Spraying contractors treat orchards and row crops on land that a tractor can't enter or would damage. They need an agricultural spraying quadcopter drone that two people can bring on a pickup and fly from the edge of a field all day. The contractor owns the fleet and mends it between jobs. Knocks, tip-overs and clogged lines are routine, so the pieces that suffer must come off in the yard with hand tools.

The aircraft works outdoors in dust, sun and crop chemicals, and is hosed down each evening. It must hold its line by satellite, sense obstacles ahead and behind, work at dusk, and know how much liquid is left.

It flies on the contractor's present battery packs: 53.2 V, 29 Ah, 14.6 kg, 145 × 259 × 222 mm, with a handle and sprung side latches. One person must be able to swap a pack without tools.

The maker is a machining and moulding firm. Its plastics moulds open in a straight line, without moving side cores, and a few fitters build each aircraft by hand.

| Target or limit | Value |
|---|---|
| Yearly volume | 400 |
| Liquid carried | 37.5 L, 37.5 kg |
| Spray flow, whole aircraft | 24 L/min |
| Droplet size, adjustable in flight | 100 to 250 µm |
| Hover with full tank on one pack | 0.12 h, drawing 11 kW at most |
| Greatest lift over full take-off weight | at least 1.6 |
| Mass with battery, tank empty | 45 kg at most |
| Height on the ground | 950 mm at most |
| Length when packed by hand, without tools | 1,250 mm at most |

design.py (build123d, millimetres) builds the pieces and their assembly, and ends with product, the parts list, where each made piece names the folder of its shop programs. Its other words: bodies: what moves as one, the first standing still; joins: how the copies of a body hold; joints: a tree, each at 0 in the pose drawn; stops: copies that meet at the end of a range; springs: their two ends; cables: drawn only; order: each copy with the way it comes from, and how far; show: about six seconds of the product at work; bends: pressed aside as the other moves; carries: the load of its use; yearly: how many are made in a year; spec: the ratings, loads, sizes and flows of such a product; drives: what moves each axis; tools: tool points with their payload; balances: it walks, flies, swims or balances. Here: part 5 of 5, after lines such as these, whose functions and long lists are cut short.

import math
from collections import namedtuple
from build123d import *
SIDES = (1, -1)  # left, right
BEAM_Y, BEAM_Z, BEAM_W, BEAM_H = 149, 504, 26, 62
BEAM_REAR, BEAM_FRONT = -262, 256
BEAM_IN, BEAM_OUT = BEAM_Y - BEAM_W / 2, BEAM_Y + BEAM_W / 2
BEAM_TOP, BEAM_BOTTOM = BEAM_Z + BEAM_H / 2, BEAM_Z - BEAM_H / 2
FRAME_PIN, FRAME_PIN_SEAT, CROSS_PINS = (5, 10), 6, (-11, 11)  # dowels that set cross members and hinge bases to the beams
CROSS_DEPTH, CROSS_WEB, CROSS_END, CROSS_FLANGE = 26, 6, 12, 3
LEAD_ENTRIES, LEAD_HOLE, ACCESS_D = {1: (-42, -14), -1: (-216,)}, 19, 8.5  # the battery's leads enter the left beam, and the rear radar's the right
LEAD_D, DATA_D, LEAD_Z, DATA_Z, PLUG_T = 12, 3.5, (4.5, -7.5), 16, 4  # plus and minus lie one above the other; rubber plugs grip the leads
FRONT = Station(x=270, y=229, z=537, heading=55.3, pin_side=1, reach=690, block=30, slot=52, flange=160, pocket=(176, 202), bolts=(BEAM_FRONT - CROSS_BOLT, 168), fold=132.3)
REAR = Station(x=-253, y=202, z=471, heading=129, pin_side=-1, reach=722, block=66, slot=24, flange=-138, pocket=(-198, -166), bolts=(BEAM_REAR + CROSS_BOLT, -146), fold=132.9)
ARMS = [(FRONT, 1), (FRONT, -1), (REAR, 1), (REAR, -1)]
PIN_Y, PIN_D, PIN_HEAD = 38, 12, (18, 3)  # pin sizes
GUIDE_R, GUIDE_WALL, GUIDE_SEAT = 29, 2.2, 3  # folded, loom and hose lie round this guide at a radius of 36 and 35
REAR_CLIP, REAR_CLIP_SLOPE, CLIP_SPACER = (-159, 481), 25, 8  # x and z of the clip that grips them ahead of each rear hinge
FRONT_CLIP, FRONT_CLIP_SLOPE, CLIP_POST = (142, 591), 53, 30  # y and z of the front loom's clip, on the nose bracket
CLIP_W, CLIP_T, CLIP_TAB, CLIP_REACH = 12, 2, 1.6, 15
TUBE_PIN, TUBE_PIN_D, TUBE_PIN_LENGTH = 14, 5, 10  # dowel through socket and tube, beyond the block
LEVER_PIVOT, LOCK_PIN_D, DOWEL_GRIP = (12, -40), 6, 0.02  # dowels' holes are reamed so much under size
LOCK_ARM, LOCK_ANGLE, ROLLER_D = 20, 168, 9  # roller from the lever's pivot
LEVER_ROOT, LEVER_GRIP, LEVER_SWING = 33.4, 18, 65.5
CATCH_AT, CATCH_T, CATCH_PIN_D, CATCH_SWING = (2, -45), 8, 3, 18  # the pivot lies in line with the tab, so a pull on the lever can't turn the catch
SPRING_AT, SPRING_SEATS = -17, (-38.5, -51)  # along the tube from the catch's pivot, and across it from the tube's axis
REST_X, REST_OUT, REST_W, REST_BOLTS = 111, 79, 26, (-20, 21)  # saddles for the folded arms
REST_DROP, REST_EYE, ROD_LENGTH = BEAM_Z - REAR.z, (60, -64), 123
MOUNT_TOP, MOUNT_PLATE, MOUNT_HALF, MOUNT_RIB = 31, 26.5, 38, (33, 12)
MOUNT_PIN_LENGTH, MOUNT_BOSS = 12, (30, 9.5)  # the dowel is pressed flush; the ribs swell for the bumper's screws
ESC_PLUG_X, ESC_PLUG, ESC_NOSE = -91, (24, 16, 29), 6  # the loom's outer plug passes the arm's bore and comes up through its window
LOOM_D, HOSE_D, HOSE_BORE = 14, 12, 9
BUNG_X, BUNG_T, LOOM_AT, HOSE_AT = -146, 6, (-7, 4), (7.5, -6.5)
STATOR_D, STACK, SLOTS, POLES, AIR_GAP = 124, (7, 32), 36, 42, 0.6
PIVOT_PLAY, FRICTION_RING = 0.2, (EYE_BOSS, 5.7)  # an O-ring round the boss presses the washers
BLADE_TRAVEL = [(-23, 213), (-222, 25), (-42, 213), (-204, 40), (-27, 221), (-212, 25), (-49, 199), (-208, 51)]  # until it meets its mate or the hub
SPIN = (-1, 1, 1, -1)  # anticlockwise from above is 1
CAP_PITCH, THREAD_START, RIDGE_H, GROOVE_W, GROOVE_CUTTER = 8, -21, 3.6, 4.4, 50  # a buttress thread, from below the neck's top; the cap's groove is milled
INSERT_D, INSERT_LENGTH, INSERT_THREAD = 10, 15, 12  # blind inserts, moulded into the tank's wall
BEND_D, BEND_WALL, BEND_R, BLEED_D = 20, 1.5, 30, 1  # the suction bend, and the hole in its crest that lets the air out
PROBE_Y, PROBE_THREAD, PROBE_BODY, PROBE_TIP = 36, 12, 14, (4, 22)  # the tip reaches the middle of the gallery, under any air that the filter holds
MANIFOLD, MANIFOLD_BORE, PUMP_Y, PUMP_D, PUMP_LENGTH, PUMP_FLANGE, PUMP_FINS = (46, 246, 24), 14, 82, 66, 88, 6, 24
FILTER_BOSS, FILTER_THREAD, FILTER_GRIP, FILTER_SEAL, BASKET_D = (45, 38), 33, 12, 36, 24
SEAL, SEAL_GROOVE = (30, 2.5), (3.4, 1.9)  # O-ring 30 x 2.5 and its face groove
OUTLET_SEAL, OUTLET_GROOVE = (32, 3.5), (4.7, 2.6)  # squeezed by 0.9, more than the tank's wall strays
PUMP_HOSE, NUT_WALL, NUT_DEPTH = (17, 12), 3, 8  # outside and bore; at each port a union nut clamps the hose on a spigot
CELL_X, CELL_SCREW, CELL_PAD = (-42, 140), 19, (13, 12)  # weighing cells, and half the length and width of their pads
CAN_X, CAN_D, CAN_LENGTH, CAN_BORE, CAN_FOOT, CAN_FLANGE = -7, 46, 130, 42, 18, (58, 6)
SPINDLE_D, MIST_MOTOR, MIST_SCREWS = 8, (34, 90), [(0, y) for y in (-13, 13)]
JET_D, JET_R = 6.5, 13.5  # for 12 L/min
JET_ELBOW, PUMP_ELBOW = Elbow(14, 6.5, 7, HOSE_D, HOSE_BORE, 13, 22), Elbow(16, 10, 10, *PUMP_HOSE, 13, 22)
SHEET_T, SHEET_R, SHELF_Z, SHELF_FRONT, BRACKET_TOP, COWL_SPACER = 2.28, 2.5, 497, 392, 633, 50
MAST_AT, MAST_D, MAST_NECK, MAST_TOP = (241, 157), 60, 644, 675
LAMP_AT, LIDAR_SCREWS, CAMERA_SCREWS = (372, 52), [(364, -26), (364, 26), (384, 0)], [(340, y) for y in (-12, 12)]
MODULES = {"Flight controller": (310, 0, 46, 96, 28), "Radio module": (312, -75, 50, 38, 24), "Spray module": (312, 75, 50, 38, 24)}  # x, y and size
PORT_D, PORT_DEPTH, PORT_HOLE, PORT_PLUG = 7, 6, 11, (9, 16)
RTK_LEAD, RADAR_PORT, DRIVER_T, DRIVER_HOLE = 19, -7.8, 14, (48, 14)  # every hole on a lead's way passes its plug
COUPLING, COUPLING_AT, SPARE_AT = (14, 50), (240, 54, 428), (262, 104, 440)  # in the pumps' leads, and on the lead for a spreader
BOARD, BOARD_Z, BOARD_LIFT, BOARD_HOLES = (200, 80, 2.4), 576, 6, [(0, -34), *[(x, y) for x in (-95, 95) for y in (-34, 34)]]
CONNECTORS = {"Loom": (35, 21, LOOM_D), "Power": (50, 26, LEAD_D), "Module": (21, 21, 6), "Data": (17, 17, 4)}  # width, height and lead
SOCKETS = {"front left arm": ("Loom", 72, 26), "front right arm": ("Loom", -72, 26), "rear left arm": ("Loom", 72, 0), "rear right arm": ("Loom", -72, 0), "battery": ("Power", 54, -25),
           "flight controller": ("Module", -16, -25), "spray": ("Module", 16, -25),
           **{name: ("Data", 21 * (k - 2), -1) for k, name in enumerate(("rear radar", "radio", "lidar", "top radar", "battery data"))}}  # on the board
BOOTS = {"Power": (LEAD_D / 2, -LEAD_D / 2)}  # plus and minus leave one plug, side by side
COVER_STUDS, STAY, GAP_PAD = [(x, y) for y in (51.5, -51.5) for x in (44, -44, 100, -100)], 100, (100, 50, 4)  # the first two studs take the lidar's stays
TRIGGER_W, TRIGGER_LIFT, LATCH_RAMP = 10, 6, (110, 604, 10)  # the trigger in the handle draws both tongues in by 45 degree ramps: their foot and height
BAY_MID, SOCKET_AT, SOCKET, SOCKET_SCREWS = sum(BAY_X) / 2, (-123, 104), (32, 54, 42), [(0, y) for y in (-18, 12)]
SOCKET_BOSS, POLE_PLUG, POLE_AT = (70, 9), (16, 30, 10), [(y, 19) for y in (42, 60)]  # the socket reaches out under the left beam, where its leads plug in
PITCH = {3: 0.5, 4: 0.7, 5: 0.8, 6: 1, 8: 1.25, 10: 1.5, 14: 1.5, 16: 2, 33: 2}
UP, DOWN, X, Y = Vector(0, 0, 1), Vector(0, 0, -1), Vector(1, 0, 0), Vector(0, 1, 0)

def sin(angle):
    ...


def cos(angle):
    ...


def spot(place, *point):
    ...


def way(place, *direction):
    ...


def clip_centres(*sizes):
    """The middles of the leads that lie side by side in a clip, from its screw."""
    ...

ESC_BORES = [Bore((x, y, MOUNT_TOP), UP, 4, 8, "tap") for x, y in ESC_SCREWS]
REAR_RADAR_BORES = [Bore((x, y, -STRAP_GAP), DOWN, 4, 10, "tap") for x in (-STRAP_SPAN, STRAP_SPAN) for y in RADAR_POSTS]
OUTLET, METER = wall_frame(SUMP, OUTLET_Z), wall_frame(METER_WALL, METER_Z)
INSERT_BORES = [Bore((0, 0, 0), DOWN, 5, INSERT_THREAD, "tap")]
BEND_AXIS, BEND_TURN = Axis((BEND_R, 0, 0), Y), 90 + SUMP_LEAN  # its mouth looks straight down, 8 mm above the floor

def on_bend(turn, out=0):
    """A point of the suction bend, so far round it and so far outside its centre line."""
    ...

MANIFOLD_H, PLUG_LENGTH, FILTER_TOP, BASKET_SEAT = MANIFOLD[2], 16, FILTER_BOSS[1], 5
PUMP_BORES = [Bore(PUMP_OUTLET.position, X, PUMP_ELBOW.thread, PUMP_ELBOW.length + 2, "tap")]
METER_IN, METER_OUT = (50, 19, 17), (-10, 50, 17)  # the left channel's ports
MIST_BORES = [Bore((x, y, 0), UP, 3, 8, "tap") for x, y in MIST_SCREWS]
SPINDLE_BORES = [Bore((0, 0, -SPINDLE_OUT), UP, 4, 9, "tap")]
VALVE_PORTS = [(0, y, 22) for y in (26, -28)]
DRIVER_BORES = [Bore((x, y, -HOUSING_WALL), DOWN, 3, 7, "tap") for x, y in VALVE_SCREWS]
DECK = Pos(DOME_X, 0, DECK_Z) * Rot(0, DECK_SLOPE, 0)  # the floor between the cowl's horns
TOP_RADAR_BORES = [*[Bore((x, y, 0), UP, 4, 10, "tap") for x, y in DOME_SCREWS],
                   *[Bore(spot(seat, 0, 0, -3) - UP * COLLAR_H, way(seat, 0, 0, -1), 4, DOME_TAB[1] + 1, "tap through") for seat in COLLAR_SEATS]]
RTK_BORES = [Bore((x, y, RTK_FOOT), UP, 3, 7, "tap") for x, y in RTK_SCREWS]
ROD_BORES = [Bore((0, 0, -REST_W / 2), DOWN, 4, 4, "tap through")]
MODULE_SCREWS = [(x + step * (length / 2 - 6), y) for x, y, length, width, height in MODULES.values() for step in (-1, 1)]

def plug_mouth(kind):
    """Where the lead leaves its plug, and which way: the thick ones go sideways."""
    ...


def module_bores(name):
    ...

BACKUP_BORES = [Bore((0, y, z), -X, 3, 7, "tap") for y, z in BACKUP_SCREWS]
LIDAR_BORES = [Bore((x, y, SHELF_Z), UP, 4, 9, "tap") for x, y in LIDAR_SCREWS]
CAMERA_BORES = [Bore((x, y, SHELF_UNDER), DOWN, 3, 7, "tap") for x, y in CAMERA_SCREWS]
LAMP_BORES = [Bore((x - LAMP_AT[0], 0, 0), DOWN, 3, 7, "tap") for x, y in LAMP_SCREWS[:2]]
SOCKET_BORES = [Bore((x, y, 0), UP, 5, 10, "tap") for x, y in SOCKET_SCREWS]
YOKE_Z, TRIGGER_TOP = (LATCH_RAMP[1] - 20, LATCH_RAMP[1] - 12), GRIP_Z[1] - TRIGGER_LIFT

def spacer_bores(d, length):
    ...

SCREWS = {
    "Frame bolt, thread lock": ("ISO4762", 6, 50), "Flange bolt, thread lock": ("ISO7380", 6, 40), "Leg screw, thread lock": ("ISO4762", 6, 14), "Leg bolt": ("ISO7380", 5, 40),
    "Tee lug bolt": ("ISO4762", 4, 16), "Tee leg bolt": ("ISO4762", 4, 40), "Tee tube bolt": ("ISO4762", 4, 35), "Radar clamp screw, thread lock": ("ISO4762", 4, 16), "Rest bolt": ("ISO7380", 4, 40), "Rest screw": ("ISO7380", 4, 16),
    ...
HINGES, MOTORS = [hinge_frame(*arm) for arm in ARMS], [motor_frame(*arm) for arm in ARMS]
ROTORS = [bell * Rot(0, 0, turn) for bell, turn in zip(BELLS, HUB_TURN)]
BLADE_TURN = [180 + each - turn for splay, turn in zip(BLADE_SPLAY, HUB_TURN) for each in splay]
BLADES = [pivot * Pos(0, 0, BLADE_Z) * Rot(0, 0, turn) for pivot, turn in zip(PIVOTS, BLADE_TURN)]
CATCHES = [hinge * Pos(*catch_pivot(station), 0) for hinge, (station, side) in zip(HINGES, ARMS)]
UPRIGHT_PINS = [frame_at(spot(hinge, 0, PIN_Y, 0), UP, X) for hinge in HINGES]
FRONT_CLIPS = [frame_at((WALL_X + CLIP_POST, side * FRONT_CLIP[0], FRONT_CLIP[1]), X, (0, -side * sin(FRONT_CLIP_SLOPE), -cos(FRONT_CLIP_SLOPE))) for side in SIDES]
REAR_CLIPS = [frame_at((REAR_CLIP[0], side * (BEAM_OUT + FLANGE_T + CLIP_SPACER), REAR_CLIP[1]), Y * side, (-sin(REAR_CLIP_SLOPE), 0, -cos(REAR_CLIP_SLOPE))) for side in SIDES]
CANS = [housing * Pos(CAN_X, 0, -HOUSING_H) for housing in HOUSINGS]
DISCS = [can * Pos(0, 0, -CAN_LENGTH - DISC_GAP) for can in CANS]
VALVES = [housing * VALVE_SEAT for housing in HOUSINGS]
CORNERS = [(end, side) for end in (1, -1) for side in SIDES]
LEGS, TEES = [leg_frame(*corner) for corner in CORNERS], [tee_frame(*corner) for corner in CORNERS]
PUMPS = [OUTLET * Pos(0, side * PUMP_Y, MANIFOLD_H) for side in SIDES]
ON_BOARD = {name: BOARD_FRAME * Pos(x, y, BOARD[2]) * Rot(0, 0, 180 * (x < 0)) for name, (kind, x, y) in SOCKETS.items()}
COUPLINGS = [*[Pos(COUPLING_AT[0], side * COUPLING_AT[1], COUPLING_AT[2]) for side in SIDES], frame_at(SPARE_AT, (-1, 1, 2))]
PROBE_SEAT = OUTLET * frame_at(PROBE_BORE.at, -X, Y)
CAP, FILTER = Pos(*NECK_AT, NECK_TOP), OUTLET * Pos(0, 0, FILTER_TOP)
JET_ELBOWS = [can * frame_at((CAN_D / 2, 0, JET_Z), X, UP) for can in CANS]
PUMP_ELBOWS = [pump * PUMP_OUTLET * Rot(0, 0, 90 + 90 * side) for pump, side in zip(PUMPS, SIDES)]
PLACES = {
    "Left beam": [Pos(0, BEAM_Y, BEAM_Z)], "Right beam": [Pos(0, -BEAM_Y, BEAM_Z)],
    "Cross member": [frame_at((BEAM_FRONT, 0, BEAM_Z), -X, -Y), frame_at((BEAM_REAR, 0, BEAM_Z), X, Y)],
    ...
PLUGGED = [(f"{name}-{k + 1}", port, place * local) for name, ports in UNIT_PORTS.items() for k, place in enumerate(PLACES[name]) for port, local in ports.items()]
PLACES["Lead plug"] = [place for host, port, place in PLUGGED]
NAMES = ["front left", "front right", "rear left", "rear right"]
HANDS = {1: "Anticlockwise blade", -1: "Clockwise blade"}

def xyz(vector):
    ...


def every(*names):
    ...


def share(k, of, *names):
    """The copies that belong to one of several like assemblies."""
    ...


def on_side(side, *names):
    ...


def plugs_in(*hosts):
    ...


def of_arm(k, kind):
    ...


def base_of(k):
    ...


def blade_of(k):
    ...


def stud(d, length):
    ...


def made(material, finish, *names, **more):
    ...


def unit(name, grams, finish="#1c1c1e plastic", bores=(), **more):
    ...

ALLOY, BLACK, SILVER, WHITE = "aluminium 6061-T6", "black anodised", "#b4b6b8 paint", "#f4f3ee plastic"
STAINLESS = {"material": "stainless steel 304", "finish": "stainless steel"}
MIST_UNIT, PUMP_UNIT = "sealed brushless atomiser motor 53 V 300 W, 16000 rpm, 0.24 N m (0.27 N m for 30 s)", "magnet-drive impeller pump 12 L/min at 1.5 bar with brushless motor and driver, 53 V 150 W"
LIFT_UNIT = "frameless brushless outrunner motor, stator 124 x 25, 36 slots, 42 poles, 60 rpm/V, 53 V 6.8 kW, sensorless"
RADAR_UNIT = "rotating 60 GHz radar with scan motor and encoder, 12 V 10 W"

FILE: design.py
PACK_UNIT = "lithium battery 53.2 V 29 Ah with switch, fuse, protection, thermistors and a latch release in its handle"

PIECES = {
    **made("aluminium 6063-T6", BLACK, "Left beam", "Right beam", "Radar clamp"),
    **made(ALLOY, BLACK, "Cross member", *[base_of(k)[:-2] for k in range(4)], "Front arm socket", "Rear arm socket", "Lever catch", "Motor mount", "Clamp cap", "Motor base",
           "Rotor lid", "Propeller hub", "Hub plate", "Left landing loop", "Right landing loop", "Front cross tube", "Rear cross tube", "Leg socket", "Atomiser can", "Nose gusset"),
    **made("aluminium 7075-T6", BLACK, "Front lock lever", "Rear lock lever"), **made("stainless steel 420", "stainless steel", "Lever pin"),
    **made(ALLOY, "aluminium", "Bearing spacer"), **made("aluminium 5052-H32", SILVER, "Left hinge guard", "Right hinge guard"), **made("aluminium 5052-H32", BLACK, "Nose bracket", "Battery tray"),
    **made("stainless steel 303", "stainless steel", "Fold pin", "Lock roller", "Pivot bush", "Motor shaft"), **made("stainless steel 304", "stainless steel", "Catch spring"),
    **made("acetal (POM)", "#1c1c1e plastic", "Atomiser disc", "Loom guide"), **made("acetal (POM)", WHITE, "Pump manifold"), **made("PA12", WHITE, "Suction bend"),
    **made("PPS-GF40", "#262628 plastic", *HANDS.values()),
    **made("PA6-GF30", "#262628 plastic", "Arm rest", "Tee half A", "Tee half B", "Atomiser housing"), **made("foam", "#2c2c2e plastic", "Motor bumper"),
    **made("rubber EPDM", "black rubber", "Foot", "Battery lead bung", "Beam plug", "Tube bung", "Rest bead"), **made("foam", "black rubber", "Cap gasket", "Cover gasket", "Socket seal"), **made("PA6-GF30 V0", "#262628 plastic", "Board cover"),
    **made("HDPE", WHITE, "Tank"), **made("PP", "#77797a plastic", "Tank cap"),
    **made("ASA", SILVER, "Nose cowl", "Dome collar"), **made("ASA", "#c3c9ca plastic", "Antenna mast"), **made("ASA", "#353638 plastic", "Tail cover"), **made("FR4", "green", "Distribution board"),
    **{name: {"bought": f"{standard} M{d}x{length}", **STAINLESS} for name, (standard, d, length) in SCREWS.items()},
    **{name: {"bought": size, **STAINLESS} for name, size in {
        "Rest nut": "ISO10511 M4", "Tee nut": "ISO10511 M4", "Leg nut": "ISO7040 M5", "Tube dowel": f"ISO2338 {TUBE_PIN_D}x{TUBE_PIN_LENGTH}",
        "Member dowel": "ISO2338 {}x{}".format(*FRAME_PIN), "Base dowel": "ISO2338 {}x{}".format(*FRAME_PIN), "Mount dowel": f"ISO2338 {TUBE_PIN_D}x{MOUNT_PIN_LENGTH}", "Catch pin": f"ISO2338 {CATCH_PIN_D}x{LEVER_GRIP}",
        "Cowl nut": "CLINCH M4", "Board standoff": f"STANDOFF M3x{BOARD_LIFT}", "Cowl stud": "STUD M4x10", "Clip stud": "STUD M4x10", "Cover stud": "STUD M3x12", "Cover nut": "ISO10511 M3"}.items()},
    "Roller pin": unit(f"hardened stainless dowel ISO 8734, {LOCK_PIN_D} x 60", 13, "stainless steel", material="stainless steel 420"),
    "Friction ring": {"bought": "ORING {}x{}".format(*FRICTION_RING), "material": "rubber EPDM"}, "Lever pin washer": unit("wide washer ISO 7093, 4.3 x 12 x 1", 0.8, **STAINLESS),
    "Cowl spacer": unit(f"hexagon spacer M4 x {COWL_SPACER}, tapped at both ends", 5, "aluminium", spacer_bores(4, COWL_SPACER), material=ALLOY),
    "Clip post": unit(f"hexagon spacer M4 x {CLIP_POST}, tapped at both ends", 3, "aluminium", spacer_bores(4, CLIP_POST), material=ALLOY), "Clip spacer": unit(f"spacer tube 8 x 4.3 x {CLIP_SPACER}", 1, "aluminium", material=ALLOY),
    "Front loom clip": unit(f"rubber-lined P-clip {LOOM_D} x {CLIP_W}", 5, "black rubber", material="stainless steel 304"),
    "Rear loom clip": unit(f"rubber-lined twin P-clip {LOOM_D} + {HOSE_D} x {CLIP_W}", 8, "black rubber", material="stainless steel 304"),
    "Lidar stay": unit(f"hexagon spacer M3 x {STAY}, tapped at both ends", 6.5, "aluminium", spacer_bores(3, STAY), material=ALLOY),
    **{f"{kind} {half}": unit(f"sealed keyed push-pull {name}, {rating}", weight, material="PA6-GF30 V0")
       for kind, rating, grams in (("Loom", "2 poles 100 A (200 A for 30 s) and 6 pins 10 A", (20, 25)), ("Power", "2 poles 350 A (700 A for 30 s)", (45, 60)),
                                   ("Module", "14 pins 5 A", (9, 14)), ("Data", "4 pins 3 A, screened", (5, 8)))
       for half, name, weight in zip(("socket", "plug"), ("board socket", "cable plug"), grams)},
    "Lead plug": unit("sealed keyed push-pull plug, moulded on its lead", 3, material="TPU"), "Lead coupling": unit("sealed keyed inline plug and socket, 4 pins 8 A", 10, material="PA6"),
    "Arm fuse": unit("sand-filled ceramic fuse 125 A, 80 V DC, breaks 10 kA, in soldered clips", 22, WHITE),
    "Gap pad": unit("self-adhesive thermal gap pad {} x {} x {}, 2 W/m K".format(*GAP_PAD), 44, "grey rubber", material="silicone"),
    "Cover vent": unit("barbed push-in membrane vent 6 mm", 0.5, "black rubber", material="silicone"),
    "Empty probe": unit("liquid probe M10 with thread sealant, 12 V", 6, material="acetal (POM)", threads=stud(10, PROBE_THREAD)),
    "Tank insert": unit(f"blind knurled insert M5 for rotomoulding, {INSERT_D} x {INSERT_LENGTH}", 7, "stainless steel", INSERT_BORES, material="stainless steel 316"),
    "Beam spacer": unit("spacer tube 10 x 6.4, cut to 23.5", 3, "aluminium", material=ALLOY),
    **{f"{which} bearing {ring} ring": {"bought": f"BEARING {size}"} for which, size in (("Lower", 6202), ("Upper", 6003)) for ring in ("outer", "inner")},
    "Outlet seal": {"bought": "ORING {}x{}".format(*OUTLET_SEAL), "material": "rubber FKM"}, "Pump seal": {"bought": f"ORING {SEAL[0]}x{SEAL[1]}", "material": "rubber FKM"},
    "Fold pin washer": unit("wide washer ISO 7093, 6.4 x 18 x 1.6", 3, **STAINLESS), "Bumper washer": unit("wide washer 4.3 x 16 x 1", 1.5, **STAINLESS),
    "Retainer washer": unit("wide washer 8.4 x 20 x 2", 4, **STAINLESS), "Wave washer": unit("wave spring washer for a 17 mm shaft, strip 0.3, free height 2", 0.4, **STAINLESS),  # drawn flat at its fitted height
    "Fold bush": unit("flanged polymer plain bearing 12 x 15 x 14", 1.6, material="acetal (POM)"),
    "Friction washer": unit("acetal thrust washer 16 x 34 x 1", 1, material="acetal (POM)"),
    "Bumper spacer": unit("spacer tube 8 x 4.3, cut to 47", 5, "aluminium", material=ALLOY), "Dome spacer": unit("spacer tube 8 x 4.3, cut to 57.5", 6, "aluminium", material=ALLOY),
    "Filter cap": unit(f"wing cap M{FILTER_THREAD} x 2 of a line strainer", 14, material="PP", threads=stud(FILTER_THREAD, FILTER_GRIP)),
    "Filter seal": {"bought": f"ORING {FILTER_SEAL}x{SEAL[1]}", "material": "rubber FKM"},
    "Gallery plug": unit("sealing screw plug M16", 4, material="PP", threads=stud(16, PLUG_LENGTH)),
    "Strainer": unit("basket 24 x 38, 50 mesh, of a line strainer", 8, **STAINLESS), "Cap vent": unit("barbed push-in breather valve 12 mm", 3, "black rubber", material="rubber FKM"),
    "Beam grommet": unit("push-in grommet for a 19 mm hole", 1, "black rubber", material="rubber EPDM"),
    "Front arm tube": unit("roll-wrapped carbon fibre tube 45 x 2.5", 355, "#2a2a2c plastic", material="carbon fibre"),
    "Rear arm tube": unit("roll-wrapped carbon fibre tube 45 x 2.5, rear length", 353, "#2a2a2c plastic", material="carbon fibre"),
    "Motor stator": unit(LIFT_UNIT, 1100, "copper"),
    "Motor rotor": unit(LIFT_UNIT, 500, "#1c1c1e paint", material="mild steel S235"),
    "Speed controller": unit("potted field-oriented speed controller 14S, 120 A, 200 A peak, PWM and CAN, with a sealed loom socket and three bullet sockets", 330, BLACK, ESC_BORES),
    "Controller plug": unit("sealed keyed right-angle cable plug, 2 poles 100 A (200 A for 30 s) and 4 pins, moulded on its loom", 14, material="PA6-GF30 V0"),
    "Mist motor": unit(MIST_UNIT, 210, BLACK, MIST_BORES), "Mist motor rotor": unit(MIST_UNIT, 90, "stainless steel", SPINDLE_BORES),
    "Atomiser driver": unit("potted brushless driver 53 V 10 A with valve output", 55, bores=DRIVER_BORES), "Spray valve": unit("anti-drip solenoid valve 53 V 5 W, normally shut", 60),
    **{name: unit(f"elbow M{elbow.thread} with thread sealant and a union nut for hose {elbow.hose} x {elbow.hose_bore}", grams, material="acetal (POM)", threads=stud(elbow.thread, elbow.length))
       for name, elbow, grams in (("Jet elbow", JET_ELBOW, 9), ("Pump elbow", PUMP_ELBOW, 12))},
    "Pump": unit(PUMP_UNIT, 330, bores=PUMP_BORES), "Pump impeller": unit(PUMP_UNIT, 60), "Flow meter": unit("two-channel electromagnetic flow meter 12 V 1 W", 160),
    "Weighing cell": unit("compression load cell 50 kg with load pad", 25, BLACK),
    "Rear radar": unit(RADAR_UNIT + ", level", 330, "#8f959b plastic", REAR_RADAR_BORES), "Rear radar antenna": unit(RADAR_UNIT + ", level", 60),
    "Top radar": unit(RADAR_UNIT + ", upright", 260, "#a2a9b0 plastic", TOP_RADAR_BORES), "Top radar antenna": unit(RADAR_UNIT + ", upright", 60),
    "RTK antenna": unit("helical RTK antenna with three-axis compass", 48, "#8f979f plastic", RTK_BORES), "Rod antenna": unit("dipole antenna 2.4 GHz with fork foot", 22, bores=ROD_BORES),
    "Flight controller": unit("flight controller with damped inertial unit, barometer and RTK receiver, 12 V 8 W", 150, BLACK, module_bores("Flight controller")),
    "Radio module": unit("radio and video link 12 V 8 W", 70, BLACK, module_bores("Radio module")), "Spray module": unit("spray controller with load cell inputs, 53 V 8 A", 70, BLACK, module_bores("Spray module")),
    "Lidar": unit("solid-state lidar with window, 12 V 8 W", 380, "#101012 plastic", LIDAR_BORES), "Camera": unit("2K night camera 12 V 3 W", 80, bores=CAMERA_BORES),
    "Lamp": unit("LED flood lamp 12 V 6 W", 30, bores=LAMP_BORES),
    "Backup battery": unit("backup lithium pack 10.8 V 2 Ah with protection, thermistor and charger", 170, bores=BACKUP_BORES),
    "Battery socket": unit("floating blade battery socket 400 A, 800 A for 30 s, with data pins", 160, bores=SOCKET_BORES),
    "Pole plug": unit("sealed push-pull cable plug, 1 pole 350 A (700 A for 30 s), coded plus or minus", 18, material="PA6-GF30 V0"),
    "Battery": unit(PACK_UNIT, 14600, "#3a3b3e plastic", material="PC"), "Battery trigger": unit(PACK_UNIT, 30, "#c8641e plastic", material="PC"),
}

ON_ARM = ["Tube dowel", "Fold bush", "Lever pin", "Lever pin washer", "Lever pin screw, thread lock", "Motor mount", "Mount dowel", "Clamp cap", "Clamp screw, thread lock", "Speed controller", "Controller plug", "Controller screw, thread lock", "Motor bumper", "Bumper spacer",
          "Bumper screw, thread lock", "Motor base", "Motor screw, thread lock", "Motor stator", "Bearing spacer", "Lower bearing outer ring", "Upper bearing outer ring", "Tube bung", "Loom guide", "Guide screw, thread lock"]
ON_ATOMISER = ["Atomiser housing", "Atomiser can", "Can screw, thread lock", "Mist motor", "Mist motor screw, thread lock", "Jet elbow", "Spray valve", "Atomiser driver", "Valve screw, nylon patch"]
ON_ROTOR = ["Lower bearing inner ring", "Upper bearing inner ring", "Motor rotor", "Rotor lid", "Motor shaft", "Wave washer", "Retainer washer", "Retainer screw, thread lock", "Propeller hub", "Hub screw, thread lock", "Hub plate",
            "Pivot bolt, thread lock", "Pivot bush", "Friction washer"]
ROTOR_ASIDE = {FRONT: 35, REAR: 55}  # the blades are turned outward before an arm is folded
bodies, joins, joints, stops, springs, drives, bends = {"frame": ["Left beam-1"]}, [], [], [], [], [], []


def hinge(name, on, body, place, **more):
    joints.append({"name": name, "type": "hinge", "on": on, "moves": body, "at": xyz(place.position), "axis": [round(v, 6) for v in way(place, 0, 0, 1)], **more})


def spinner(name, on, copies, place, fixed, rated, peak, rpm):
    bodies[name] = copies
    hinge(name, on, name, place)
    drives.append({"joint": name, "by": [fixed, copies[0]], "rated": rated, "peak": peak, "speed": 6 * rpm})


def only(moves, word, to=None):
    return {joint: value if to is None else to for joint, value in moves.items() if word in joint}


def released(k):
    station, side = ARMS[k]
    return {f"{NAMES[k]} catch": -CATCH_SWING, f"{NAMES[k]} lever": -LEVER_SWING, f"{NAMES[k]} rotor": side * station.pin_side * ROTOR_ASIDE[station]}


for k, (name, (station, side)) in enumerate(zip(NAMES, ARMS)):
    arm, lever, catch, rotor = (f"{name} {kind}" for kind in ("arm", "lever", "catch", "rotor"))
    socket, tube, handle, n = of_arm(k, "arm socket"), of_arm(k, "arm tube"), of_arm(k, "lock lever"), k + 1
    bodies[arm] = [socket, tube, *share(k, 4, *ON_ARM), *(share(k, 2, "Bumper washer") if station is FRONT else share(k - 2, 2, *ON_ATOMISER) + plugs_in(f"Atomiser driver-{k - 1}"))]
    bodies[lever], bodies[catch] = [handle, f"Catch pin-{n}", f"Catch spring-{n}"], [f"Lever catch-{n}"]
    first = {**released(k - 2), f"{NAMES[k - 2]} fold": FRONT.fold} if station is REAR else only(released(k + 2), "rotor")
    # The lock holds the arm open; folded, the beads of a rest on the other end of the beam clip it
    hinge(f"{name} fold", "frame", arm, HINGES[k] * Pos(0, PIN_Y, 0), range=[0, station.fold], after={**released(k), **first}, holds_by=[handle, f"Lock roller-{n}"])
    hinge(lever, arm, lever, HINGES[k] * Pos(*LEVER_PIVOT, 0), range=[-LEVER_SWING, 0], after={catch: -CATCH_SWING}, holds_by=[f"Lever catch-{n}", socket])
    hinge(catch, lever, catch, CATCHES[k], range=[-CATCH_SWING, 0])
    rest, beads = f"Arm rest-{(k + 2) % 4 + 1}", share((k + 2) % 4, 4, "Rest bead")
    joins += [[bead, rest, "glue"] for bead in beads]
    bends += [[bead, tube] for bead in beads]
    stops += [{"joint": f"{name} fold", "at": 0, "between": [socket, base_of(k)]}, {"joint": f"{name} fold", "at": station.fold, "between": [tube, rest]},
              *[{"joint": lever, "at": end, "between": [handle, socket]} for end in (0, -LEVER_SWING)]]
    springs.append({"copy": f"Catch spring-{n}", **{end: [body, xyz(spot(CATCHES[k], SPRING_AT, y - CATCH_AT[1], 0))] for end, body, y in zip(("from", "to"), (lever, catch), SPRING_SEATS)}})
    spinner(rotor, arm, share(k, 4, "Motor rotor", *[each for each in ON_ROTOR if each != "Motor rotor"]), ROTORS[k], f"Motor stator-{n}", 12.5, 25, 2600)
    for j in (2 * k, 2 * k + 1):
        blade = f"{name} blade {j % 2 + 1}"
        bodies[blade] = [blade_of(j), f"Friction ring-{j + 1}"]
        hinge(blade, rotor, blade, BLADES[j], range=list(BLADE_TRAVEL[j]), holds_by=[f"Friction washer-{2 * j + 2}", f"Friction ring-{j + 1}"])
    joins += [[tube, socket, "glue"], [f"Tube dowel-{n}", socket, "press"], [f"Mount dowel-{n}", f"Motor mount-{n}", "press"], [f"Roller pin-{n}", base_of(k), "press"],
              [f"Catch pin-{n}", handle, "press"], [f"Motor stator-{n}", f"Motor base-{n}", "glue"], [f"Motor rotor-{n}", f"Rotor lid-{n}", "glue"], [f"Motor shaft-{n}", f"Rotor lid-{n}", "press"],
              *[[bush, socket, "press"] for bush in share(k, 4, "Fold bush")], *[[cap, tube, "clamp"] for cap in share(k, 4, "Clamp cap")], [f"Motor mount-{n}", tube, "clamp"],
              [f"Lower bearing inner ring-{n}", f"Motor shaft-{n}", "press"], [f"Tube bung-{n}", tube, "press"], [f"Controller plug-{n}", f"Speed controller-{n}", "press"], *[[pin, base_of(k), "press"] for pin in share(k, 4, "Base dowel")],
              *[[pin, f"Cross member-{k // 2 + 1}", "press"] for pin in share(k, 4, "Member dowel")]]

for k, side in enumerate(("left", "right")):
    spinner(f"{side} atomiser", f"rear {side} arm", share(k, 2, "Mist motor rotor", "Atomiser disc", "Disc screw, thread lock"), DISCS[k], f"Mist motor-{k + 1}", 0.24, 0.27, 16000)  # its driver limits it to 300 W
    spinner(f"{side} pump", "frame", [f"Pump impeller-{k + 1}"], PUMPS[k], f"Pump-{k + 1}", 0.15, 0.3, 9000)
for name in ("Top radar", "Rear radar"):
    spinner(f"{name.lower()} scan", "frame", [f"{name} antenna-1"], PLACES[f"{name} antenna"][0], f"{name}-1", 0.01, 0.03, 900)

bodies["trigger"] = every("Battery trigger")
joints.append({"name": "battery release", "type": "slide", "on": "frame", "moves": "trigger", "at": [BAY_MID, 0, TRIGGER_TOP], "axis": [0, 0, 1], "range": [0, TRIGGER_LIFT]})
stops += [{"joint": "battery release", "at": end, "between": ["Battery trigger-1", "Battery-1"]} for end in (0, TRIGGER_LIFT)]

bodies["cap"] = every("Tank cap", "Cap gasket", "Cap vent")
joints.append({"name": "filler cap", "type": "screw", "on": "frame", "moves": "cap", "at": xyz(CAP.position), "axis": [0, 0, 1], "pitch": CAP_PITCH, "range": [0, 1440], "comes_out": True})
bodies["filter"] = every("Filter cap", "Strainer", "Filter seal")
joints.append({"name": "filter cap", "type": "screw", "on": "frame", "moves": "filter", "at": xyz(FILTER.position), "axis": [round(v, 6) for v in way(FILTER, 0, 0, 1)], "pitch": PITCH[FILTER_THREAD],
               "range": [0, 2520], "comes_out": True})
joins += [["Cap gasket-1", "Tank cap-1", "press"], ["Strainer-1", "Filter cap-1", "press"], ["Cap vent-1", "Tank cap-1", "press"], ["Battery-1", "Battery tray-1", "snap"],
          *[["Tank-1", cell, "rests"] for cell in every("Weighing cell")], *[[copy, "Nose bracket-1", "press"] for copy in every("Board standoff", "Cowl stud", "Clip stud", "Cowl nut", "Cover stud")], ["Cover vent-1", "Board cover-1", "press"],
          ["Gap pad-1", "Nose bracket-1", "glue"], *[[fuse, "Distribution board-1", "solder"] for fuse in every("Arm fuse")], *[["Tank-1", insert, "overmould"] for insert in every("Tank insert")],
          *[join for kind in CONNECTORS for socket, plug in zip(every(f"{kind} socket"), every(f"{kind} plug")) for join in ([socket, "Distribution board-1", "solder"], [plug, socket, "press"])],
          *[[plug, host, "press"] for plug, (host, port, place) in zip(every("Lead plug"), PLUGGED)], *[[plug, "Battery socket-1", "press"] for plug in every("Pole plug")],
          *[[rubber, beam, "press"] for beam, side in zip(every("Left beam", "Right beam"), SIDES) for rubber in on_side(side, "Beam grommet", "Battery lead bung", "Beam plug")],
          *[[foot, f"{('Left', 'Right')[k % 2]} landing loop-1", "press"] for k, foot in enumerate(every("Foot"))], *[[clamp, "Rear cross tube-1", "clamp"] for clamp in every("Radar clamp")]]


def put(copies, direction=None, travel=60, **more):
    step = {"put": [copies] if isinstance(copies, str) else copies, **more}
    return step | {"from": [round(v, 6) for v in Vector(direction)], "travel": travel} if direction is not None else step


def place_of(copy):
    name, number = copy.rsplit("-", 1)
    return PLACES[name][int(number) - 1]


def fit(copies, travel=60, sign=1):
    """Steps for copies that come along their own Z; those that come the same way share a step."""
    ways = {}
    for copy in copies:
        ways.setdefault(tuple(round(sign * v, 6) + 0 for v in way(place_of(copy), 0, 0, 1)), []).append(copy)
    return [put(same, direction, travel) for direction, same in ways.items()]


def group(name, steps, direction, travel, **more):
    return [{"group": name, "steps": steps}, put("@" + name, direction, travel, **more)]


def plugged(*names):
    return fit(plugs_in(*every(*names)), 15, -1)


def atomiser_steps(k):
    def its(name):
        return share(k, 2, name)

    up, out = way(CANS[k], 0, 0, 1), way(VALVES[k], 0, 0, 1)
    driver = [put(its("Atomiser driver")), *fit(plugs_in(*its("Atomiser driver")), 15, -1)]
    return [put(its("Atomiser can")), put(its("Mist motor") + its("Mist motor rotor"), up, 170), *fit(its("Mist motor screw, thread lock")), *fit(its("Jet elbow"), 12), put(its("Atomiser housing"), up),
            *fit(its("Can screw, thread lock"), 100), {"group": f"driver {k + 1}", "steps": driver}, put(f"@driver {k + 1}", path=[xyz(-out * 2), xyz(up * 100)]),
            put(its("Spray valve"), out), *fit(its("Valve screw, nylon patch"))]


def arm_steps(k):
    def its(*names):
        return share(k, 4, *names)

    name, up, out, inward = NAMES[k], way(MOTORS[k], 0, 0, 1), way(HINGES[k], 1, 0, 0), way(HINGES[k], 0, 1, 0)
    lower, upper = (its(f"{which} bearing outer ring", f"{which} bearing inner ring") for which in ("Lower", "Upper"))
    washers = its("Friction washer")
    bell = [put(its("Rotor lid")), put(its("Motor shaft"), up), put(its("Motor rotor"), -up), put(its("Wave washer"), -up)]
    motor = [put(its("Motor base")), put(upper, -up), put(its("Bearing spacer"), -up), put(its("Motor stator"), up), *group(f"{name} bell", bell, up, 60), put(lower, -up),
             put(its("Retainer washer"), -up), *fit(its("Retainer screw, thread lock"))]
    mount = [put(its("Motor mount")), put(its("Mount dowel"), up), *group(f"{name} motor", motor, up, 20), *fit(its("Motor screw, thread lock")), put(its("Speed controller"), up),
             *fit(its("Controller screw, thread lock")), put(its("Controller plug"), -up, 50)]
    propeller = [put(its("Propeller hub")), put(its("Pivot bush"), up), put(washers[::2], up), put([blade_of(2 * k), blade_of(2 * k + 1)], up), put(its("Friction ring"), up), put(washers[1::2], up),
                 put(its("Hub plate"), up), *fit(its("Pivot bolt, thread lock"))]
    below = group(f"{name} atomiser", atomiser_steps(k - 2), -up, 40) if k > 1 else fit(share(k, 2, "Bumper washer"))
    disc = [put(f"Atomiser disc-{k - 1}", -up, 30), *fit([f"Disc screw, thread lock-{k - 1}"], 14)] if k > 1 else []
    arm = [put(of_arm(k, "arm socket")), *fit(its("Fold bush"), 20), put(its("Loom guide"), -out, 30), *fit(its("Guide screw, thread lock"), 25), put(of_arm(k, "arm tube"), out, 90), *fit(its("Tube dowel")), put(its("Tube bung"), out, 200), put(of_arm(k, "lock lever"), path=[xyz(-out * 3), xyz(-inward * 60)]),
           *fit(its("Lever pin"), 70), *fit(its("Lever pin washer")), *fit(its("Lever pin screw, thread lock")), put(its("Catch spring"), -inward), put(its("Lever catch"), out), *fit(its("Catch pin")), *group(f"{name} drive", mount, up, 40), put(its("Clamp cap"), -up),
           *fit(its("Clamp screw, thread lock")), put(its("Motor bumper"), -up, 80), put(its("Bumper spacer"), -up), *below, *fit(its("Bumper screw, thread lock"), 70), *disc,
           *group(f"{name} propeller", propeller, up, 20), *fit(its("Hub screw, thread lock"))]
    mouth = way(HINGES[k], -sin(LOCK_ANGLE), cos(LOCK_ANGLE), 0)
    return [*group(f"{name} arm set", arm, out, 60), put(its("Fold pin"), UP, 70), *fit(its("Fold pin washer")), *fit(its("Fold pin screw, thread lock")), put(its("Lock roller"), mouth, 30),
            put(its("Roller pin"), UP, 70)]


def gear_steps():
    loops, steps = every("Left landing loop", "Right landing loop"), []
    for k, loop in enumerate(loops):
        legs = [k, k + 2]
        steps += [{"group": f"{('left', 'right')[k]} skid", "steps": [
            put(loop), *[put(f"Foot-{j + 1}", along=loop) for j in legs], *fit([f"Leg socket-{j + 1}" for j in legs]), *fit([f"Leg bolt-{j + 1}" for j in legs]), *fit([f"Leg nut-{j + 1}" for j in legs])]}]
    steps += [put("@left skid"), put("@right skid", -Y), put(every("Front cross tube", "Rear cross tube"), DOWN, 20)]
    steps += [put(f"Tee half {half}-{j + 1}", way(TEES[j], 0, sign, 0), 30) for half, sign in (("A", 1), ("B", -1)) for j in range(4)]
    return [*steps, *fit(every("Tee leg bolt", "Tee tube bolt")), *fit(every("Tee lug bolt")), *fit(every("Tee nut"), 15), 
            put(every("Rear radar", "Rear radar antenna"), DOWN, 30), put(every("Radar clamp"), UP, 30), *fit(every("Radar clamp screw, thread lock"), 40), *plugged("Rear radar")]


def tank_steps():
    out = way(OUTLET, 0, 0, 1)
    pumps = [step for k in range(2) for step in group(f"pump {k + 1}", [put(share(k, 2, "Pump", "Pump impeller")), *fit(share(k, 2, "Pump elbow"), 15)], out, 30)]
    manifold = [put("Pump manifold-1"), *fit(every("Gallery plug", "Empty probe")), put(every("Pump seal"), out), *pumps, *fit(every("Pump screw, nylon patch"), 100), put("Outlet seal-1", -out)]
    swing = {"at": xyz(spot(OUTLET, BEND_R, 0, 0)), "axis": xyz(way(OUTLET, 0, 1, 0)), "angle": round(BEND_TURN, 1)}
    inserts = fit(every("Tank insert"), 20)  # they come with the tank, moulded in
    return [put("Tank-1"), *inserts, put("Suction bend-1", out, 30, turn=swing), *group("pump set", manifold, out, 30), *fit(every("Manifold screw, nylon patch")),
            *group("filter set", [put("Filter cap-1"), put("Filter seal-1", -out, 20), put("Strainer-1", -out, 20)], out, 45),
            *fit(every("Flow meter")), *fit(every("Meter screw, nylon patch")), *plugged("Flow meter")]


board = [put("Distribution board-1"), put(every(*[f"{kind} socket" for kind in CONNECTORS], "Arm fuse"), X, 20)]
bracket = [put("Nose bracket-1"), put(every("Board standoff", "Cowl stud", "Clip stud", "Cover stud"), -X), put(every("Cowl spacer", "Clip post"), X), put(every("Cowl nut"), -X, 10), put(every("Gap pad", "Cover gasket"), X, 20),
           *group("board set", board, X, 20), *fit(every("Board screw, thread lock"), 40), put("Socket seal-1", X, 20), *group("cover set", [put("Board cover-1"), put("Cover vent-1", X, 15)], X, 40),
           *fit(every("Cover nut", "Lidar stay"), 15), *[put(f"Nose gusset-{k + 1}", Y * side, 15) for k, side in enumerate(SIDES)], *fit(every("Gusset screw, thread lock"), 15)]
cowl = [put("Nose cowl-1"), *fit(every("Dome spacer")), *fit(every("Dome collar"), 70), *group("dome", [put(every("Top radar", "Top radar antenna")), *plugged("Top radar")], way(DECK, 0, 0, 1), 60), *fit(every("Dome screw, nylon patch"), 75),
        *fit(every("Collar screw, nylon patch"), 9)]
small_screws = every("Module screw, thread lock")


def beam_steps(k):
    plugs = on_side(SIDES[k], "Battery lead bung", "Beam plug")
    return [put(every("Left beam", "Right beam")[k]), *fit(on_side(SIDES[k], "Beam grommet"), 15), *fit(share(k, 4, "Beam spacer") + share(k + 2, 4, "Beam spacer"), 30),
            put(plugs[0], X, 15), put(plugs[1], -X, 15), put(share(k, 2, "Antenna mast"), UP), *fit(share(k, 2, "Mast screw, nylon patch"), 155),
            put(share(k, 2, "RTK antenna"), UP), *fit(share(k, 2, "Antenna screw, nylon patch"), 12)]


def corner_steps(k):
    """A hinge base comes on its dowels, and its two frame bolts draw beam and cross member to it."""
    return [*group(f"{NAMES[k]} base", [put(base_of(k)), *fit(share(k, 4, "Base dowel"), 12)], Y * ARMS[k][1], 30), *fit(share(k, 4, "Frame bolt, thread lock"))]


def member_steps(k):
    return [put(f"Cross member-{k + 1}"), *fit(share(k, 2, "Member dowel"), 12)]


order = [
    *beam_steps(0), *group("front member", member_steps(0), -Y, 30), *corner_steps(0), *group("rear member", member_steps(1), -Y, 30), *corner_steps(2),
    *group("right beam set", beam_steps(1), -Y, 30), *corner_steps(1), *corner_steps(3),
    *group("battery bay", [put("Battery tray-1"), put("Battery socket-1", -Y), *fit(every("Socket screw, thread lock"))], DOWN, 180), *fit(every("Flange bolt, thread lock")),
    put(every("Pole plug"), X, 20), *plugged("Battery socket"),
    *group("landing gear", gear_steps(), DOWN, 40), *fit(every("Leg screw, thread lock"), 80),
    *[put(f"Arm rest-{k + 1}", Y * side) for k, (end, side) in enumerate(CORNERS)], put(every("Rest bead"), X, 30), *fit(every("Rest bolt", "Rest screw")),
    *[put(share(k, 4, "Rest nut"), path=[xyz(Y * side * 11), xyz(X * 20)]) for k, (end, side) in enumerate(CORNERS)], put(every("Rod antenna"), DOWN), *fit(every("Rod antenna screw, nylon patch")),
    put("Backup battery-1", -X), *fit(every("Backup screw, nylon patch")), put(every("Weighing cell"), UP), *fit(every("Cell screw, thread lock")), *[step for k in range(4) for step in arm_steps(k)], *fit(every("Left hinge guard", "Right hinge guard"), 20), *fit(every("Guard screw, thread lock"), 12),
    *group("nose frame", bracket, X, 40), *fit(every("Bracket screw, thread lock"), 15), *fit(every("Gusset bolt, thread lock")), put(every(*MODULES), X, 110), *fit(small_screws[:len(MODULE_SCREWS)], 15),
    put(every(*[f"{kind} plug" for kind in CONNECTORS]), X, 20), *plugged(*MODULES),
    *fit(every("Clip spacer"), 15), *fit(every("Front loom clip", "Rear loom clip"), 15), *fit(every("Front clip screw, thread lock", "Rear clip screw, thread lock"), 25),
    put(every("Lamp"), DOWN, 20), *fit(small_screws[len(MODULE_SCREWS) + 2:], 15), put("Lidar-1", X), *fit(every("Lidar screw, thread lock", "Stay screw, thread lock"), 15), put("Camera-1", DOWN, 20), *fit(small_screws[len(MODULE_SCREWS):][:2], 15),
    put("Tail cover-1", UP, 130), *fit(every("Tail screw, nylon patch"), 75), *group("cowl", cowl, X, 200), *fit(every("Cowl screw, nylon patch")), *group("tank set", tank_steps(), UP, 560),
    *group("cap set", [put("Tank cap-1"), put("Cap gasket-1", DOWN), put("Cap vent-1", UP)], UP, 4 * CAP_PITCH, lead=CAP_PITCH, at=xyz(CAP.position)), put(every("Lead coupling"), X, 30), put(every("Battery", "Battery trigger"), UP, 190)]


def cable(d, *runs, finish="black rubber"):
    """Each run is a body and points on it; a point may be given with its direction."""
    stations = [(body, *(point if isinstance(point, list) else [point, None])) for body, *points in runs for point in points]
    spots, through = [Vector(point) for body, point, heading in stations], []
    for k, (body, point, heading) in enumerate(stations):
        if heading is None:
            heading = sum(((spots[j + 1] - spots[j]).normalized() for j in (k - 1, k) if 0 <= j < len(spots) - 1), Vector())
        through.append([body, xyz(point), xyz(Vector(heading).normalized())])
    return {"d": d, "finish": finish, "through": through}


def on(place, *points):
    return [[spot(place, *p[0]), way(place, *p[1])] if isinstance(p, list) else spot(place, *p) for p in points]


def to_side(side, *points):
    return [[(p[0][0], side * p[0][1], p[0][2]), (p[1][0], side * p[1][1], p[1][2])] if isinstance(p, list) else (p[0], side * p[1], p[2]) for p in points]


AFT, FORE, RISE, FALL, OUT, IN = (-1, 0, 0), (1, 0, 0), (0, 0, 1), (0, 0, -1), (0, 1, 0), (0, -1, 0)


def plug(name, boot=0):
    mouth, out = plug_mouth(SOCKETS[name][0])
    return on(ON_BOARD[name], [mouth + Y * boot, out])[0]


def port(name, k=0):
    """From the contacts in a unit's socket, out through the plug."""
    place = [place for host, port_, place in PLUGGED if port_ == name][k]
    return on(place, *[[(0, 0, z), FALL] for z in (PORT_DEPTH, -PORT_PLUG[1])])


def into(name, k=0):
    return [[point, -heading] for point, heading in port(name, k)[::-1]]


def gripped(clip, centre, aft):
    """Straight through a clip."""
    ahead = math.copysign(1, way(clip, 0, 1, 0).dot(Vector(aft)))
    return on(clip, *[[(centre[0], ahead * y, centre[2]), (0, ahead, 0)] for y in (-CLIP_W / 2, CLIP_W / 2)])


def guided(d, z, *turns):
    """Points on the loom guide, so far round it from the arm's bore."""
    r = GUIDE_R + d / 2
    return [[(-r * sin(turn), PIN_Y - r * cos(turn), z), (cos(turn), -sin(turn), 0)] for turn in turns]


def slack(hinge_, motor, d, start, bung):
    """Off the guide, then five loose turns inside an arm's tube, whose 110 mm of slack hold the 84 that folding takes, and through the bung."""
    pitch = ((motor.position - hinge_.position).length + BUNG_X - 70) / 28
    turns = [(48 + pitch * j, r * cos(start - 60 * j - 25), r * sin(start - 60 * j - 25)) for j in range(29) for r in [min(12, 8 + 2 * min(j, 29 - j))]]
    return on(hinge_, *[[(x, y, 6.5 * sin(start)), FORE] for x, y in ((3, PIN_Y - GUIDE_R - d / 2), (24, 3))], *turns) + on(motor, *[[(x, *bung), FORE] for x in (BUNG_X, BUNG_X + BUNG_T)])


def elbow_mouth(place, elbow, outward):
    return [spot(place, elbow.reach, 0, elbow.rise), way(place, outward, 0, 0)]


def wire(d, *points, **more):
    return cable(d, ("frame", *points), **more)


# 53.2 V, 230 A spraying in a loaded hover, 300 A on a sagged pack, 600 A for 10 s (21 K in the board): battery (its own switch and fuse stop everything; the remote disarms) - socket -
#   pole plugs - two 35 mm2 silicone leads, side by side in the left beam, so that their fields cancel - power plug - distribution board.
#   Each RTK antenna holds a compass; in a hover the leads make 5 uT at the right one, which leads, and about 17 uT at the left, against the Earth's 50.
# 53.2 V, 52 A each (150 A for seconds): board - 125 A fuse - loom plug - one loom an arm (2 x 8 mm2) - controller plug - speed controller - three 6 mm2 phase leads - stator. Rotor position comes from back-EMF.
#   Each controller has a PWM line of its own from the flight controller; a CAN bus at 250 kbit/s, for the four of them only, backs it up.
# 53.2 V, 6 A each, fused with 10 A on the board: a core of each rear loom, with a PWM line from the spray module - atomiser driver - disc motor and anti-drip valve.
# 53.2 V, 6 A, fused with 10 A on the board: spray module - couplings - both pumps. It also feeds and reads the flow meter, the empty probe and the weighing cells.
#   The board's five small fuses are sand-filled ceramic cartridges, 6.3 x 32, that break 10 kA DC; the pack gives 2.4 kA into a dead short.
# 12 V, 3.3 A from each of the board's two converters: one for the flight controller (with the backup pack, RTK antennas and lamps) and the radio module (rod antennas, camera), one for the lidar and both radars.
# Data: the camera's lead goes to the radio module; lidar and radio each have a 100BASE-T1 pair to the flight controller; radars, battery and spray module share a second CAN bus.
# Liquid, 12 L/min a side: tank - suction bend - strainer - manifold - pump - flow meter - 9 mm bore through the arm - valve - jet - disc, about 1.3 bar in all.
#   The disc holds 16000 rpm (70 microns) up to 3.8 L/min, and 6800 rpm (220 microns) at full flow.
# Every lead has a plug at one end at least, which passes each hole on its way; plugs and bungs are slit, and go on afterwards.
# A loom is drawn as one cable
cables = []

for k, (name, (station, side)) in enumerate(zip(NAMES, ARMS)):
    arm, motor, high, (length, width, height) = f"{name} arm", MOTORS[k], side * station.pin_side, ESC_PLUG
    loom = (arm, *slack(HINGES[k], motor, LOOM_D, 90 * high, LOOM_AT), *on(motor, [(ESC_PLUG_X - length / 2, 0, MOUNT_TOP - height + width / 2), FORE]))
    if station is FRONT:
        frame = [*gripped(FRONT_CLIPS[k], clip_centres(LOOM_D)[0], FALL), *to_side(side, (287, 148, 554), (274, 169, 541)), *on(HINGES[k], (-31, -13, 5 * high), *guided(LOOM_D, 6.5 * high, 0))]
        cables.append(cable(LOOM_D, ("frame", plug(arm), *frame), loom))
    else:
        (loom_at, hose_at), clip, valve, arrival = clip_centres(LOOM_D, HOSE_D), REAR_CLIPS[k - 2], VALVES[k - 2], 180 - REAR.heading
        frame = to_side(side, (299, 117, 568), (292, 127, 547), (282, 133, 510), (268, 142, 468), (231, 183, 451), (175, 194, 438), (94, 193, 415), (7, 191, 400), (-80, 193, 418))
        cables.append(cable(LOOM_D, ("frame", plug(arm), *frame, *gripped(clip, loom_at, AFT), *on(HINGES[k], *guided(LOOM_D, 6.5 * high, arrival, 0))), loom))
        frame = to_side(side, (197, 80, 397), (228, 102, 414), (241, 143, 448), (217, 184, 433), (170, 190, 423), (94, 180, 410), (7, 178, 395), (-85, 186, 407))
        cables.append(cable(HOSE_D, ("frame", *on(METER, [(METER_OUT[0], side * METER_OUT[1], METER_OUT[2]), (0, side, 0)]), *frame, *gripped(clip, hose_at, AFT), *on(HINGES[k], *guided(HOSE_D, -6.5 * high, arrival, 0))),
                            (arm, *slack(HINGES[k], motor, HOSE_D, -90 * high, HOSE_AT), *on(motor, [(-105, 7, -10), FORE], [(18, 0, 3), FORE], [(52, 0, -31), FALL]), *on(valve, [VALVE_PORTS[0], IN]))))
        cables.append(cable(HOSE_D, (arm, *on(valve, [VALVE_PORTS[1], IN]), elbow_mouth(JET_ELBOWS[k - 2], JET_ELBOW, -1)), finish="clear"))
        cables.append(cable(3.5, (arm, *on(motor, [(ESC_PLUG_X + length / 2, 3, 10), FORE], [(-50, 9, 9), FORE], [(28, 9, -4), FORE], [(47, 7, -28), FALL], (48, 6, -42)),
                                  *on(valve, [(3, DRIVER_HOLE[0] + 2, -3), FALL], [(8, 52, -32), FALL], [(9, 40, -45), IN]), *into("supply", k - 2))))
        cables.append(cable(4, (arm, *port("disc motor", k - 2), *on(CANS[k - 2], [(0, 0, 5), FALL], [(5, 0, CAN_FOOT + MIST_MOTOR[1] - CAN_LENGTH), FALL]))))
        cables.append(cable(2.5, (arm, *port("valve", k - 2), *on(valve, [(-9, 39, -43), OUT], [(-8, 50, -32), RISE], [(-3, DRIVER_HOLE[0], 0), RISE], [(-8, 36, 10), IN], [(-8, 14, 10), IN]))))
    cables += [cable(5, (arm, *on(motor, [(-75.5, y, MOUNT_TOP), (1, 0, -0.7)], [(-65, y, 27), FORE], [(-51, y, MOUNT_TOP + STACK[0] - 4), (1, 0, 1)]))) for y in (-6, 0, 6)]

for boot, z, entry, pole in zip(BOOTS["Power"], LEAD_Z, LEAD_ENTRIES[1], PLACES["Pole plug"]):
    lead = BEAM_Z + z
    cables.append(wire(LEAD_D, plug("battery", boot), (311 + boot / 4, 115, 543 + 1.1 * boot), (308 + boot / 3, 140, 522 + 1.45 * boot), (283, BEAM_Y, lead + 2 + boot / 6),
                       *[[(x, BEAM_Y, lead), AFT] for x in (BEAM_FRONT + 2, 200, entry + 45)], [(entry, BEAM_Y - 1.5, BEAM_BOTTOM + 3), (-0.3, 0, -1)], *on(pole, [(0, 0, -POLE_PLUG[1]), RISE])))

CELL_LEAD_Z = BEAM_TOP + 3
for side, name, coupling, pump in zip(SIDES, ("left", "right"), COUPLINGS, PUMPS):
    cables += [
        wire(PUMP_HOSE[0], elbow_mouth(PUMP_ELBOWS[side < 0], PUMP_ELBOW, 1), *on(METER, *[[(METER_IN[0] + x, side * METER_IN[1], METER_IN[2]), AFT] for x in (14, 0)]), finish="white rubber"),
        wire(4, *port(f"{name} pump"), *([(296, 76, 462)] if side > 0 else [(302, 44, 464), (272, -26, 460)]), *on(coupling, [(0, 0, 0), FALL])),
        wire(4, *on(coupling, [(0, 0, -COUPLING[1]), FALL]), *to_side(side, (232, 52, 345), (214, 32, 308), (198, 14, 262), (186, 22, 218)), *on(pump, [(0, -side * (PUMP_D / 2 - 4), 62), (0, side, 0)])),
        wire(3, *port(f"{name} RTK"), *to_side(side, (286, 44, 468), (238, 96, 465), (224, 118, 480), (225, 124, 540), (221, 145, 575), (228, 171, 597), [(MAST_AT[0], MAST_AT[1] + RTK_LEAD, MAST_NECK), RISE])),
        wire(3, *port(f"{name} rod"), *[(290, -46, 468), (270, 30, 468)] * (side > 0), *to_side(side, (284, 106, 460), (266, 168, 452), (226, 202, 456), (176, 216, 444), [(REST_X + 9, BEAM_OUT + REST_EYE[0], BEAM_Z + REST_EYE[1] - 18), AFT])),
        wire(3, *port(f"{name} lamp"), *to_side(side, (333, 43, 470), [(LAMP_AT[0] - 12, LAMP_AT[1], 472), FORE])),
        wire(2.5, *to_side(side, [(CELL_X[0] + 25, 141, CELL_LEAD_Z), FORE], [(CELL_X[1] - 25, 141, CELL_LEAD_Z), FORE])),
        wire(2.5, *port(f"{name} cells"), *([(284, 94, 468)] if side > 0 else [(284, 50, 470), (256, -40, 471), (246, -88, 470)]),
             *to_side(side, (236, 116, 466), (221, 128, 482), (219, 130, 528), [(200, 141, CELL_LEAD_Z), AFT], [(CELL_X[1] + 25, 141, CELL_LEAD_Z), AFT]))]

cables += [
    wire(6, plug("flight controller"), [(344, -16, 534), FALL], [(333, -16, 516), AFT]), wire(4, plug("radio"), (345, -44, 556), (348, -62, 524), [(337, -66, 510), AFT]),
    wire(6, plug("spray"), (345, 34, 540), (349, 58, 520), [(337, 66, 510), AFT]),
    wire(4, plug("lidar"), [(359.5, 0, 575), FORE]),
    wire(4, plug("top radar"), (336, 36, 586), [(344, 70, 590), OUT], (344, 84, 604), [(344, 70, 618), IN], [(344, -70, 618), IN], (344, -84, 604), [(344, -70, 590), OUT], (338, -28, 596), (314, -4, 616),
         *on(DECK, [(-45, 0, -3), RISE]), *into("top radar")),  # the loop lets the cowl come off before the plug
    wire(3, *port("camera"), (318, -46, 467), (315, -14, 471), [(333, 0, 475), FORE]), wire(4, *port("backup"), (286, 14, 468), (268, 10, 482), [(BEAM_FRONT - CROSS_WEB, 8, 489), AFT]),
    wire(3, *port("meter"), (304, 40, 456), (244, 6, 420), *on(METER, [(-8, 0, 32), FALL])), wire(3, *port("probe"), (229, 0, 364), (205, 0, 318), (166, 14, 294), *on(PROBE_SEAT, [(0, 0, PROBE_BODY), FALL])),
    wire(4, *port("spreader"), (306, 104, 462), (266, 122, 464), *on(COUPLINGS[2], [(0, 0, 0), FALL])),
    wire(DATA_D, plug("rear radar"), (336, -66, 568), (332, -128, 540), (300, -149, 522), *[[(x, -BEAM_Y, BEAM_Z + DATA_Z), AFT] for x in (BEAM_FRONT + 2, BEAM_FRONT - 10)],
         *[[(x, -BEAM_Y, BEAM_Z), AFT] for x in (190, -190)], [(LEAD_ENTRIES[-1][0], -BEAM_Y, BEAM_BOTTOM), FALL], (-246, -156, 400), (-330, -160, 250), (-352, -130, 165), *into("rear radar")),
    wire(DATA_D, plug("battery data"), (336, 66, 568), (334, 126, 552), (304, 149, 530), *[[(x, BEAM_Y, BEAM_Z + DATA_Z), AFT] for x in (BEAM_FRONT + 2, BEAM_FRONT - 10)],
         (222, BEAM_Y - 7, BEAM_Z + 11), *[[(x, BEAM_Y - 8, BEAM_Z - 1.5), AFT] for x in (190, 60)], (15, BEAM_Y - 8, BEAM_Z + 8), [(-20, BEAM_Y - 3, BEAM_Z + 14), AFT], [(LEAD_ENTRIES[1][0] - 4, BEAM_Y + 4, BEAM_BOTTOM + 3), (-0.3, 0, -1)], *into("battery data"))]

FOLDED = {f"{name} fold": station.fold for name, (station, side) in zip(NAMES, ARMS)}
UNLOCKED = {joint: value for k in range(4) for joint, value in released(k).items()}
SPREAD = {f"{NAMES[j // 2]} blade {j % 2 + 1}": 180 * (1 - j % 2) - turn for j, turn in enumerate(BLADE_TURN)}


product = {
    "name": "Agricultural spraying quadcopter drone", "yearly": 400, "pieces": PIECES, "bodies": bodies, "joins": joins, "joints": joints, "stops": stops, "springs": springs, "drives": drives,
    "bends": bends, "cables": cables, "order": order, "balances": True,
    "tools": [{"on": "Tank-1", "at": [60, 0, 520], "payload_kg": 37.5}],
    "carries": [{"on": ["Tank-1"], "newtons": 368}],
    "show": [{"move": {**only(UNLOCKED, "catch"), **only(UNLOCKED, "rotor")}, "seconds": 0.3}, {"move": only(UNLOCKED, "lever"), "seconds": 0.3},
             {"move": only(FOLDED, "front"), "seconds": 0.8}, {"move": only(FOLDED, "rear"), "seconds": 0.8}, {"move": only(FOLDED, "rear", 0), "seconds": 0.7},
             {"move": only(FOLDED, "front", 0), "seconds": 0.7}, {"move": only(UNLOCKED, "lever", 0), "seconds": 0.3}, {"move": {**only(UNLOCKED, "catch", 0), **only(UNLOCKED, "rotor", 0)}, "seconds": 0.3},
             {"move": SPREAD, "seconds": 0.6},
             {"move": {**{drive["joint"]: 1440 for drive in drives}, **{f"{name} rotor": 1080 * spin for name, spin in zip(NAMES, SPIN)}}, "seconds": 2.5, "steady": True}],
    "spec": {"grams": 44600, "volts": 53.2, "watts": 11000, "run_hours": 0.12, "use": "outdoor",
             "flows": [*[{"of": "water", "bar": 1.5, "in": xyz(spot(OUTLET, *on_bend(BEND_TURN - 4))), "out": xyz(spot(place, PUMP_ELBOW.reach - 2, 0, PUMP_ELBOW.rise)), "bore": 6} for place in PUMP_ELBOWS],
                       *[{"of": "water", "bar": 1, "in": xyz(spot(place, JET_ELBOW.reach - 2, 0, JET_ELBOW.rise)), "out": xyz(spot(can, JET_R, 0, 1 - CAN_LENGTH)), "bore": 6} for place, can in zip(JET_ELBOWS, CANS)]],
             "loads": [{"on": mount, "newtons": 400, "way": [0, 0, 1]} for mount in every("Motor mount")]},
}
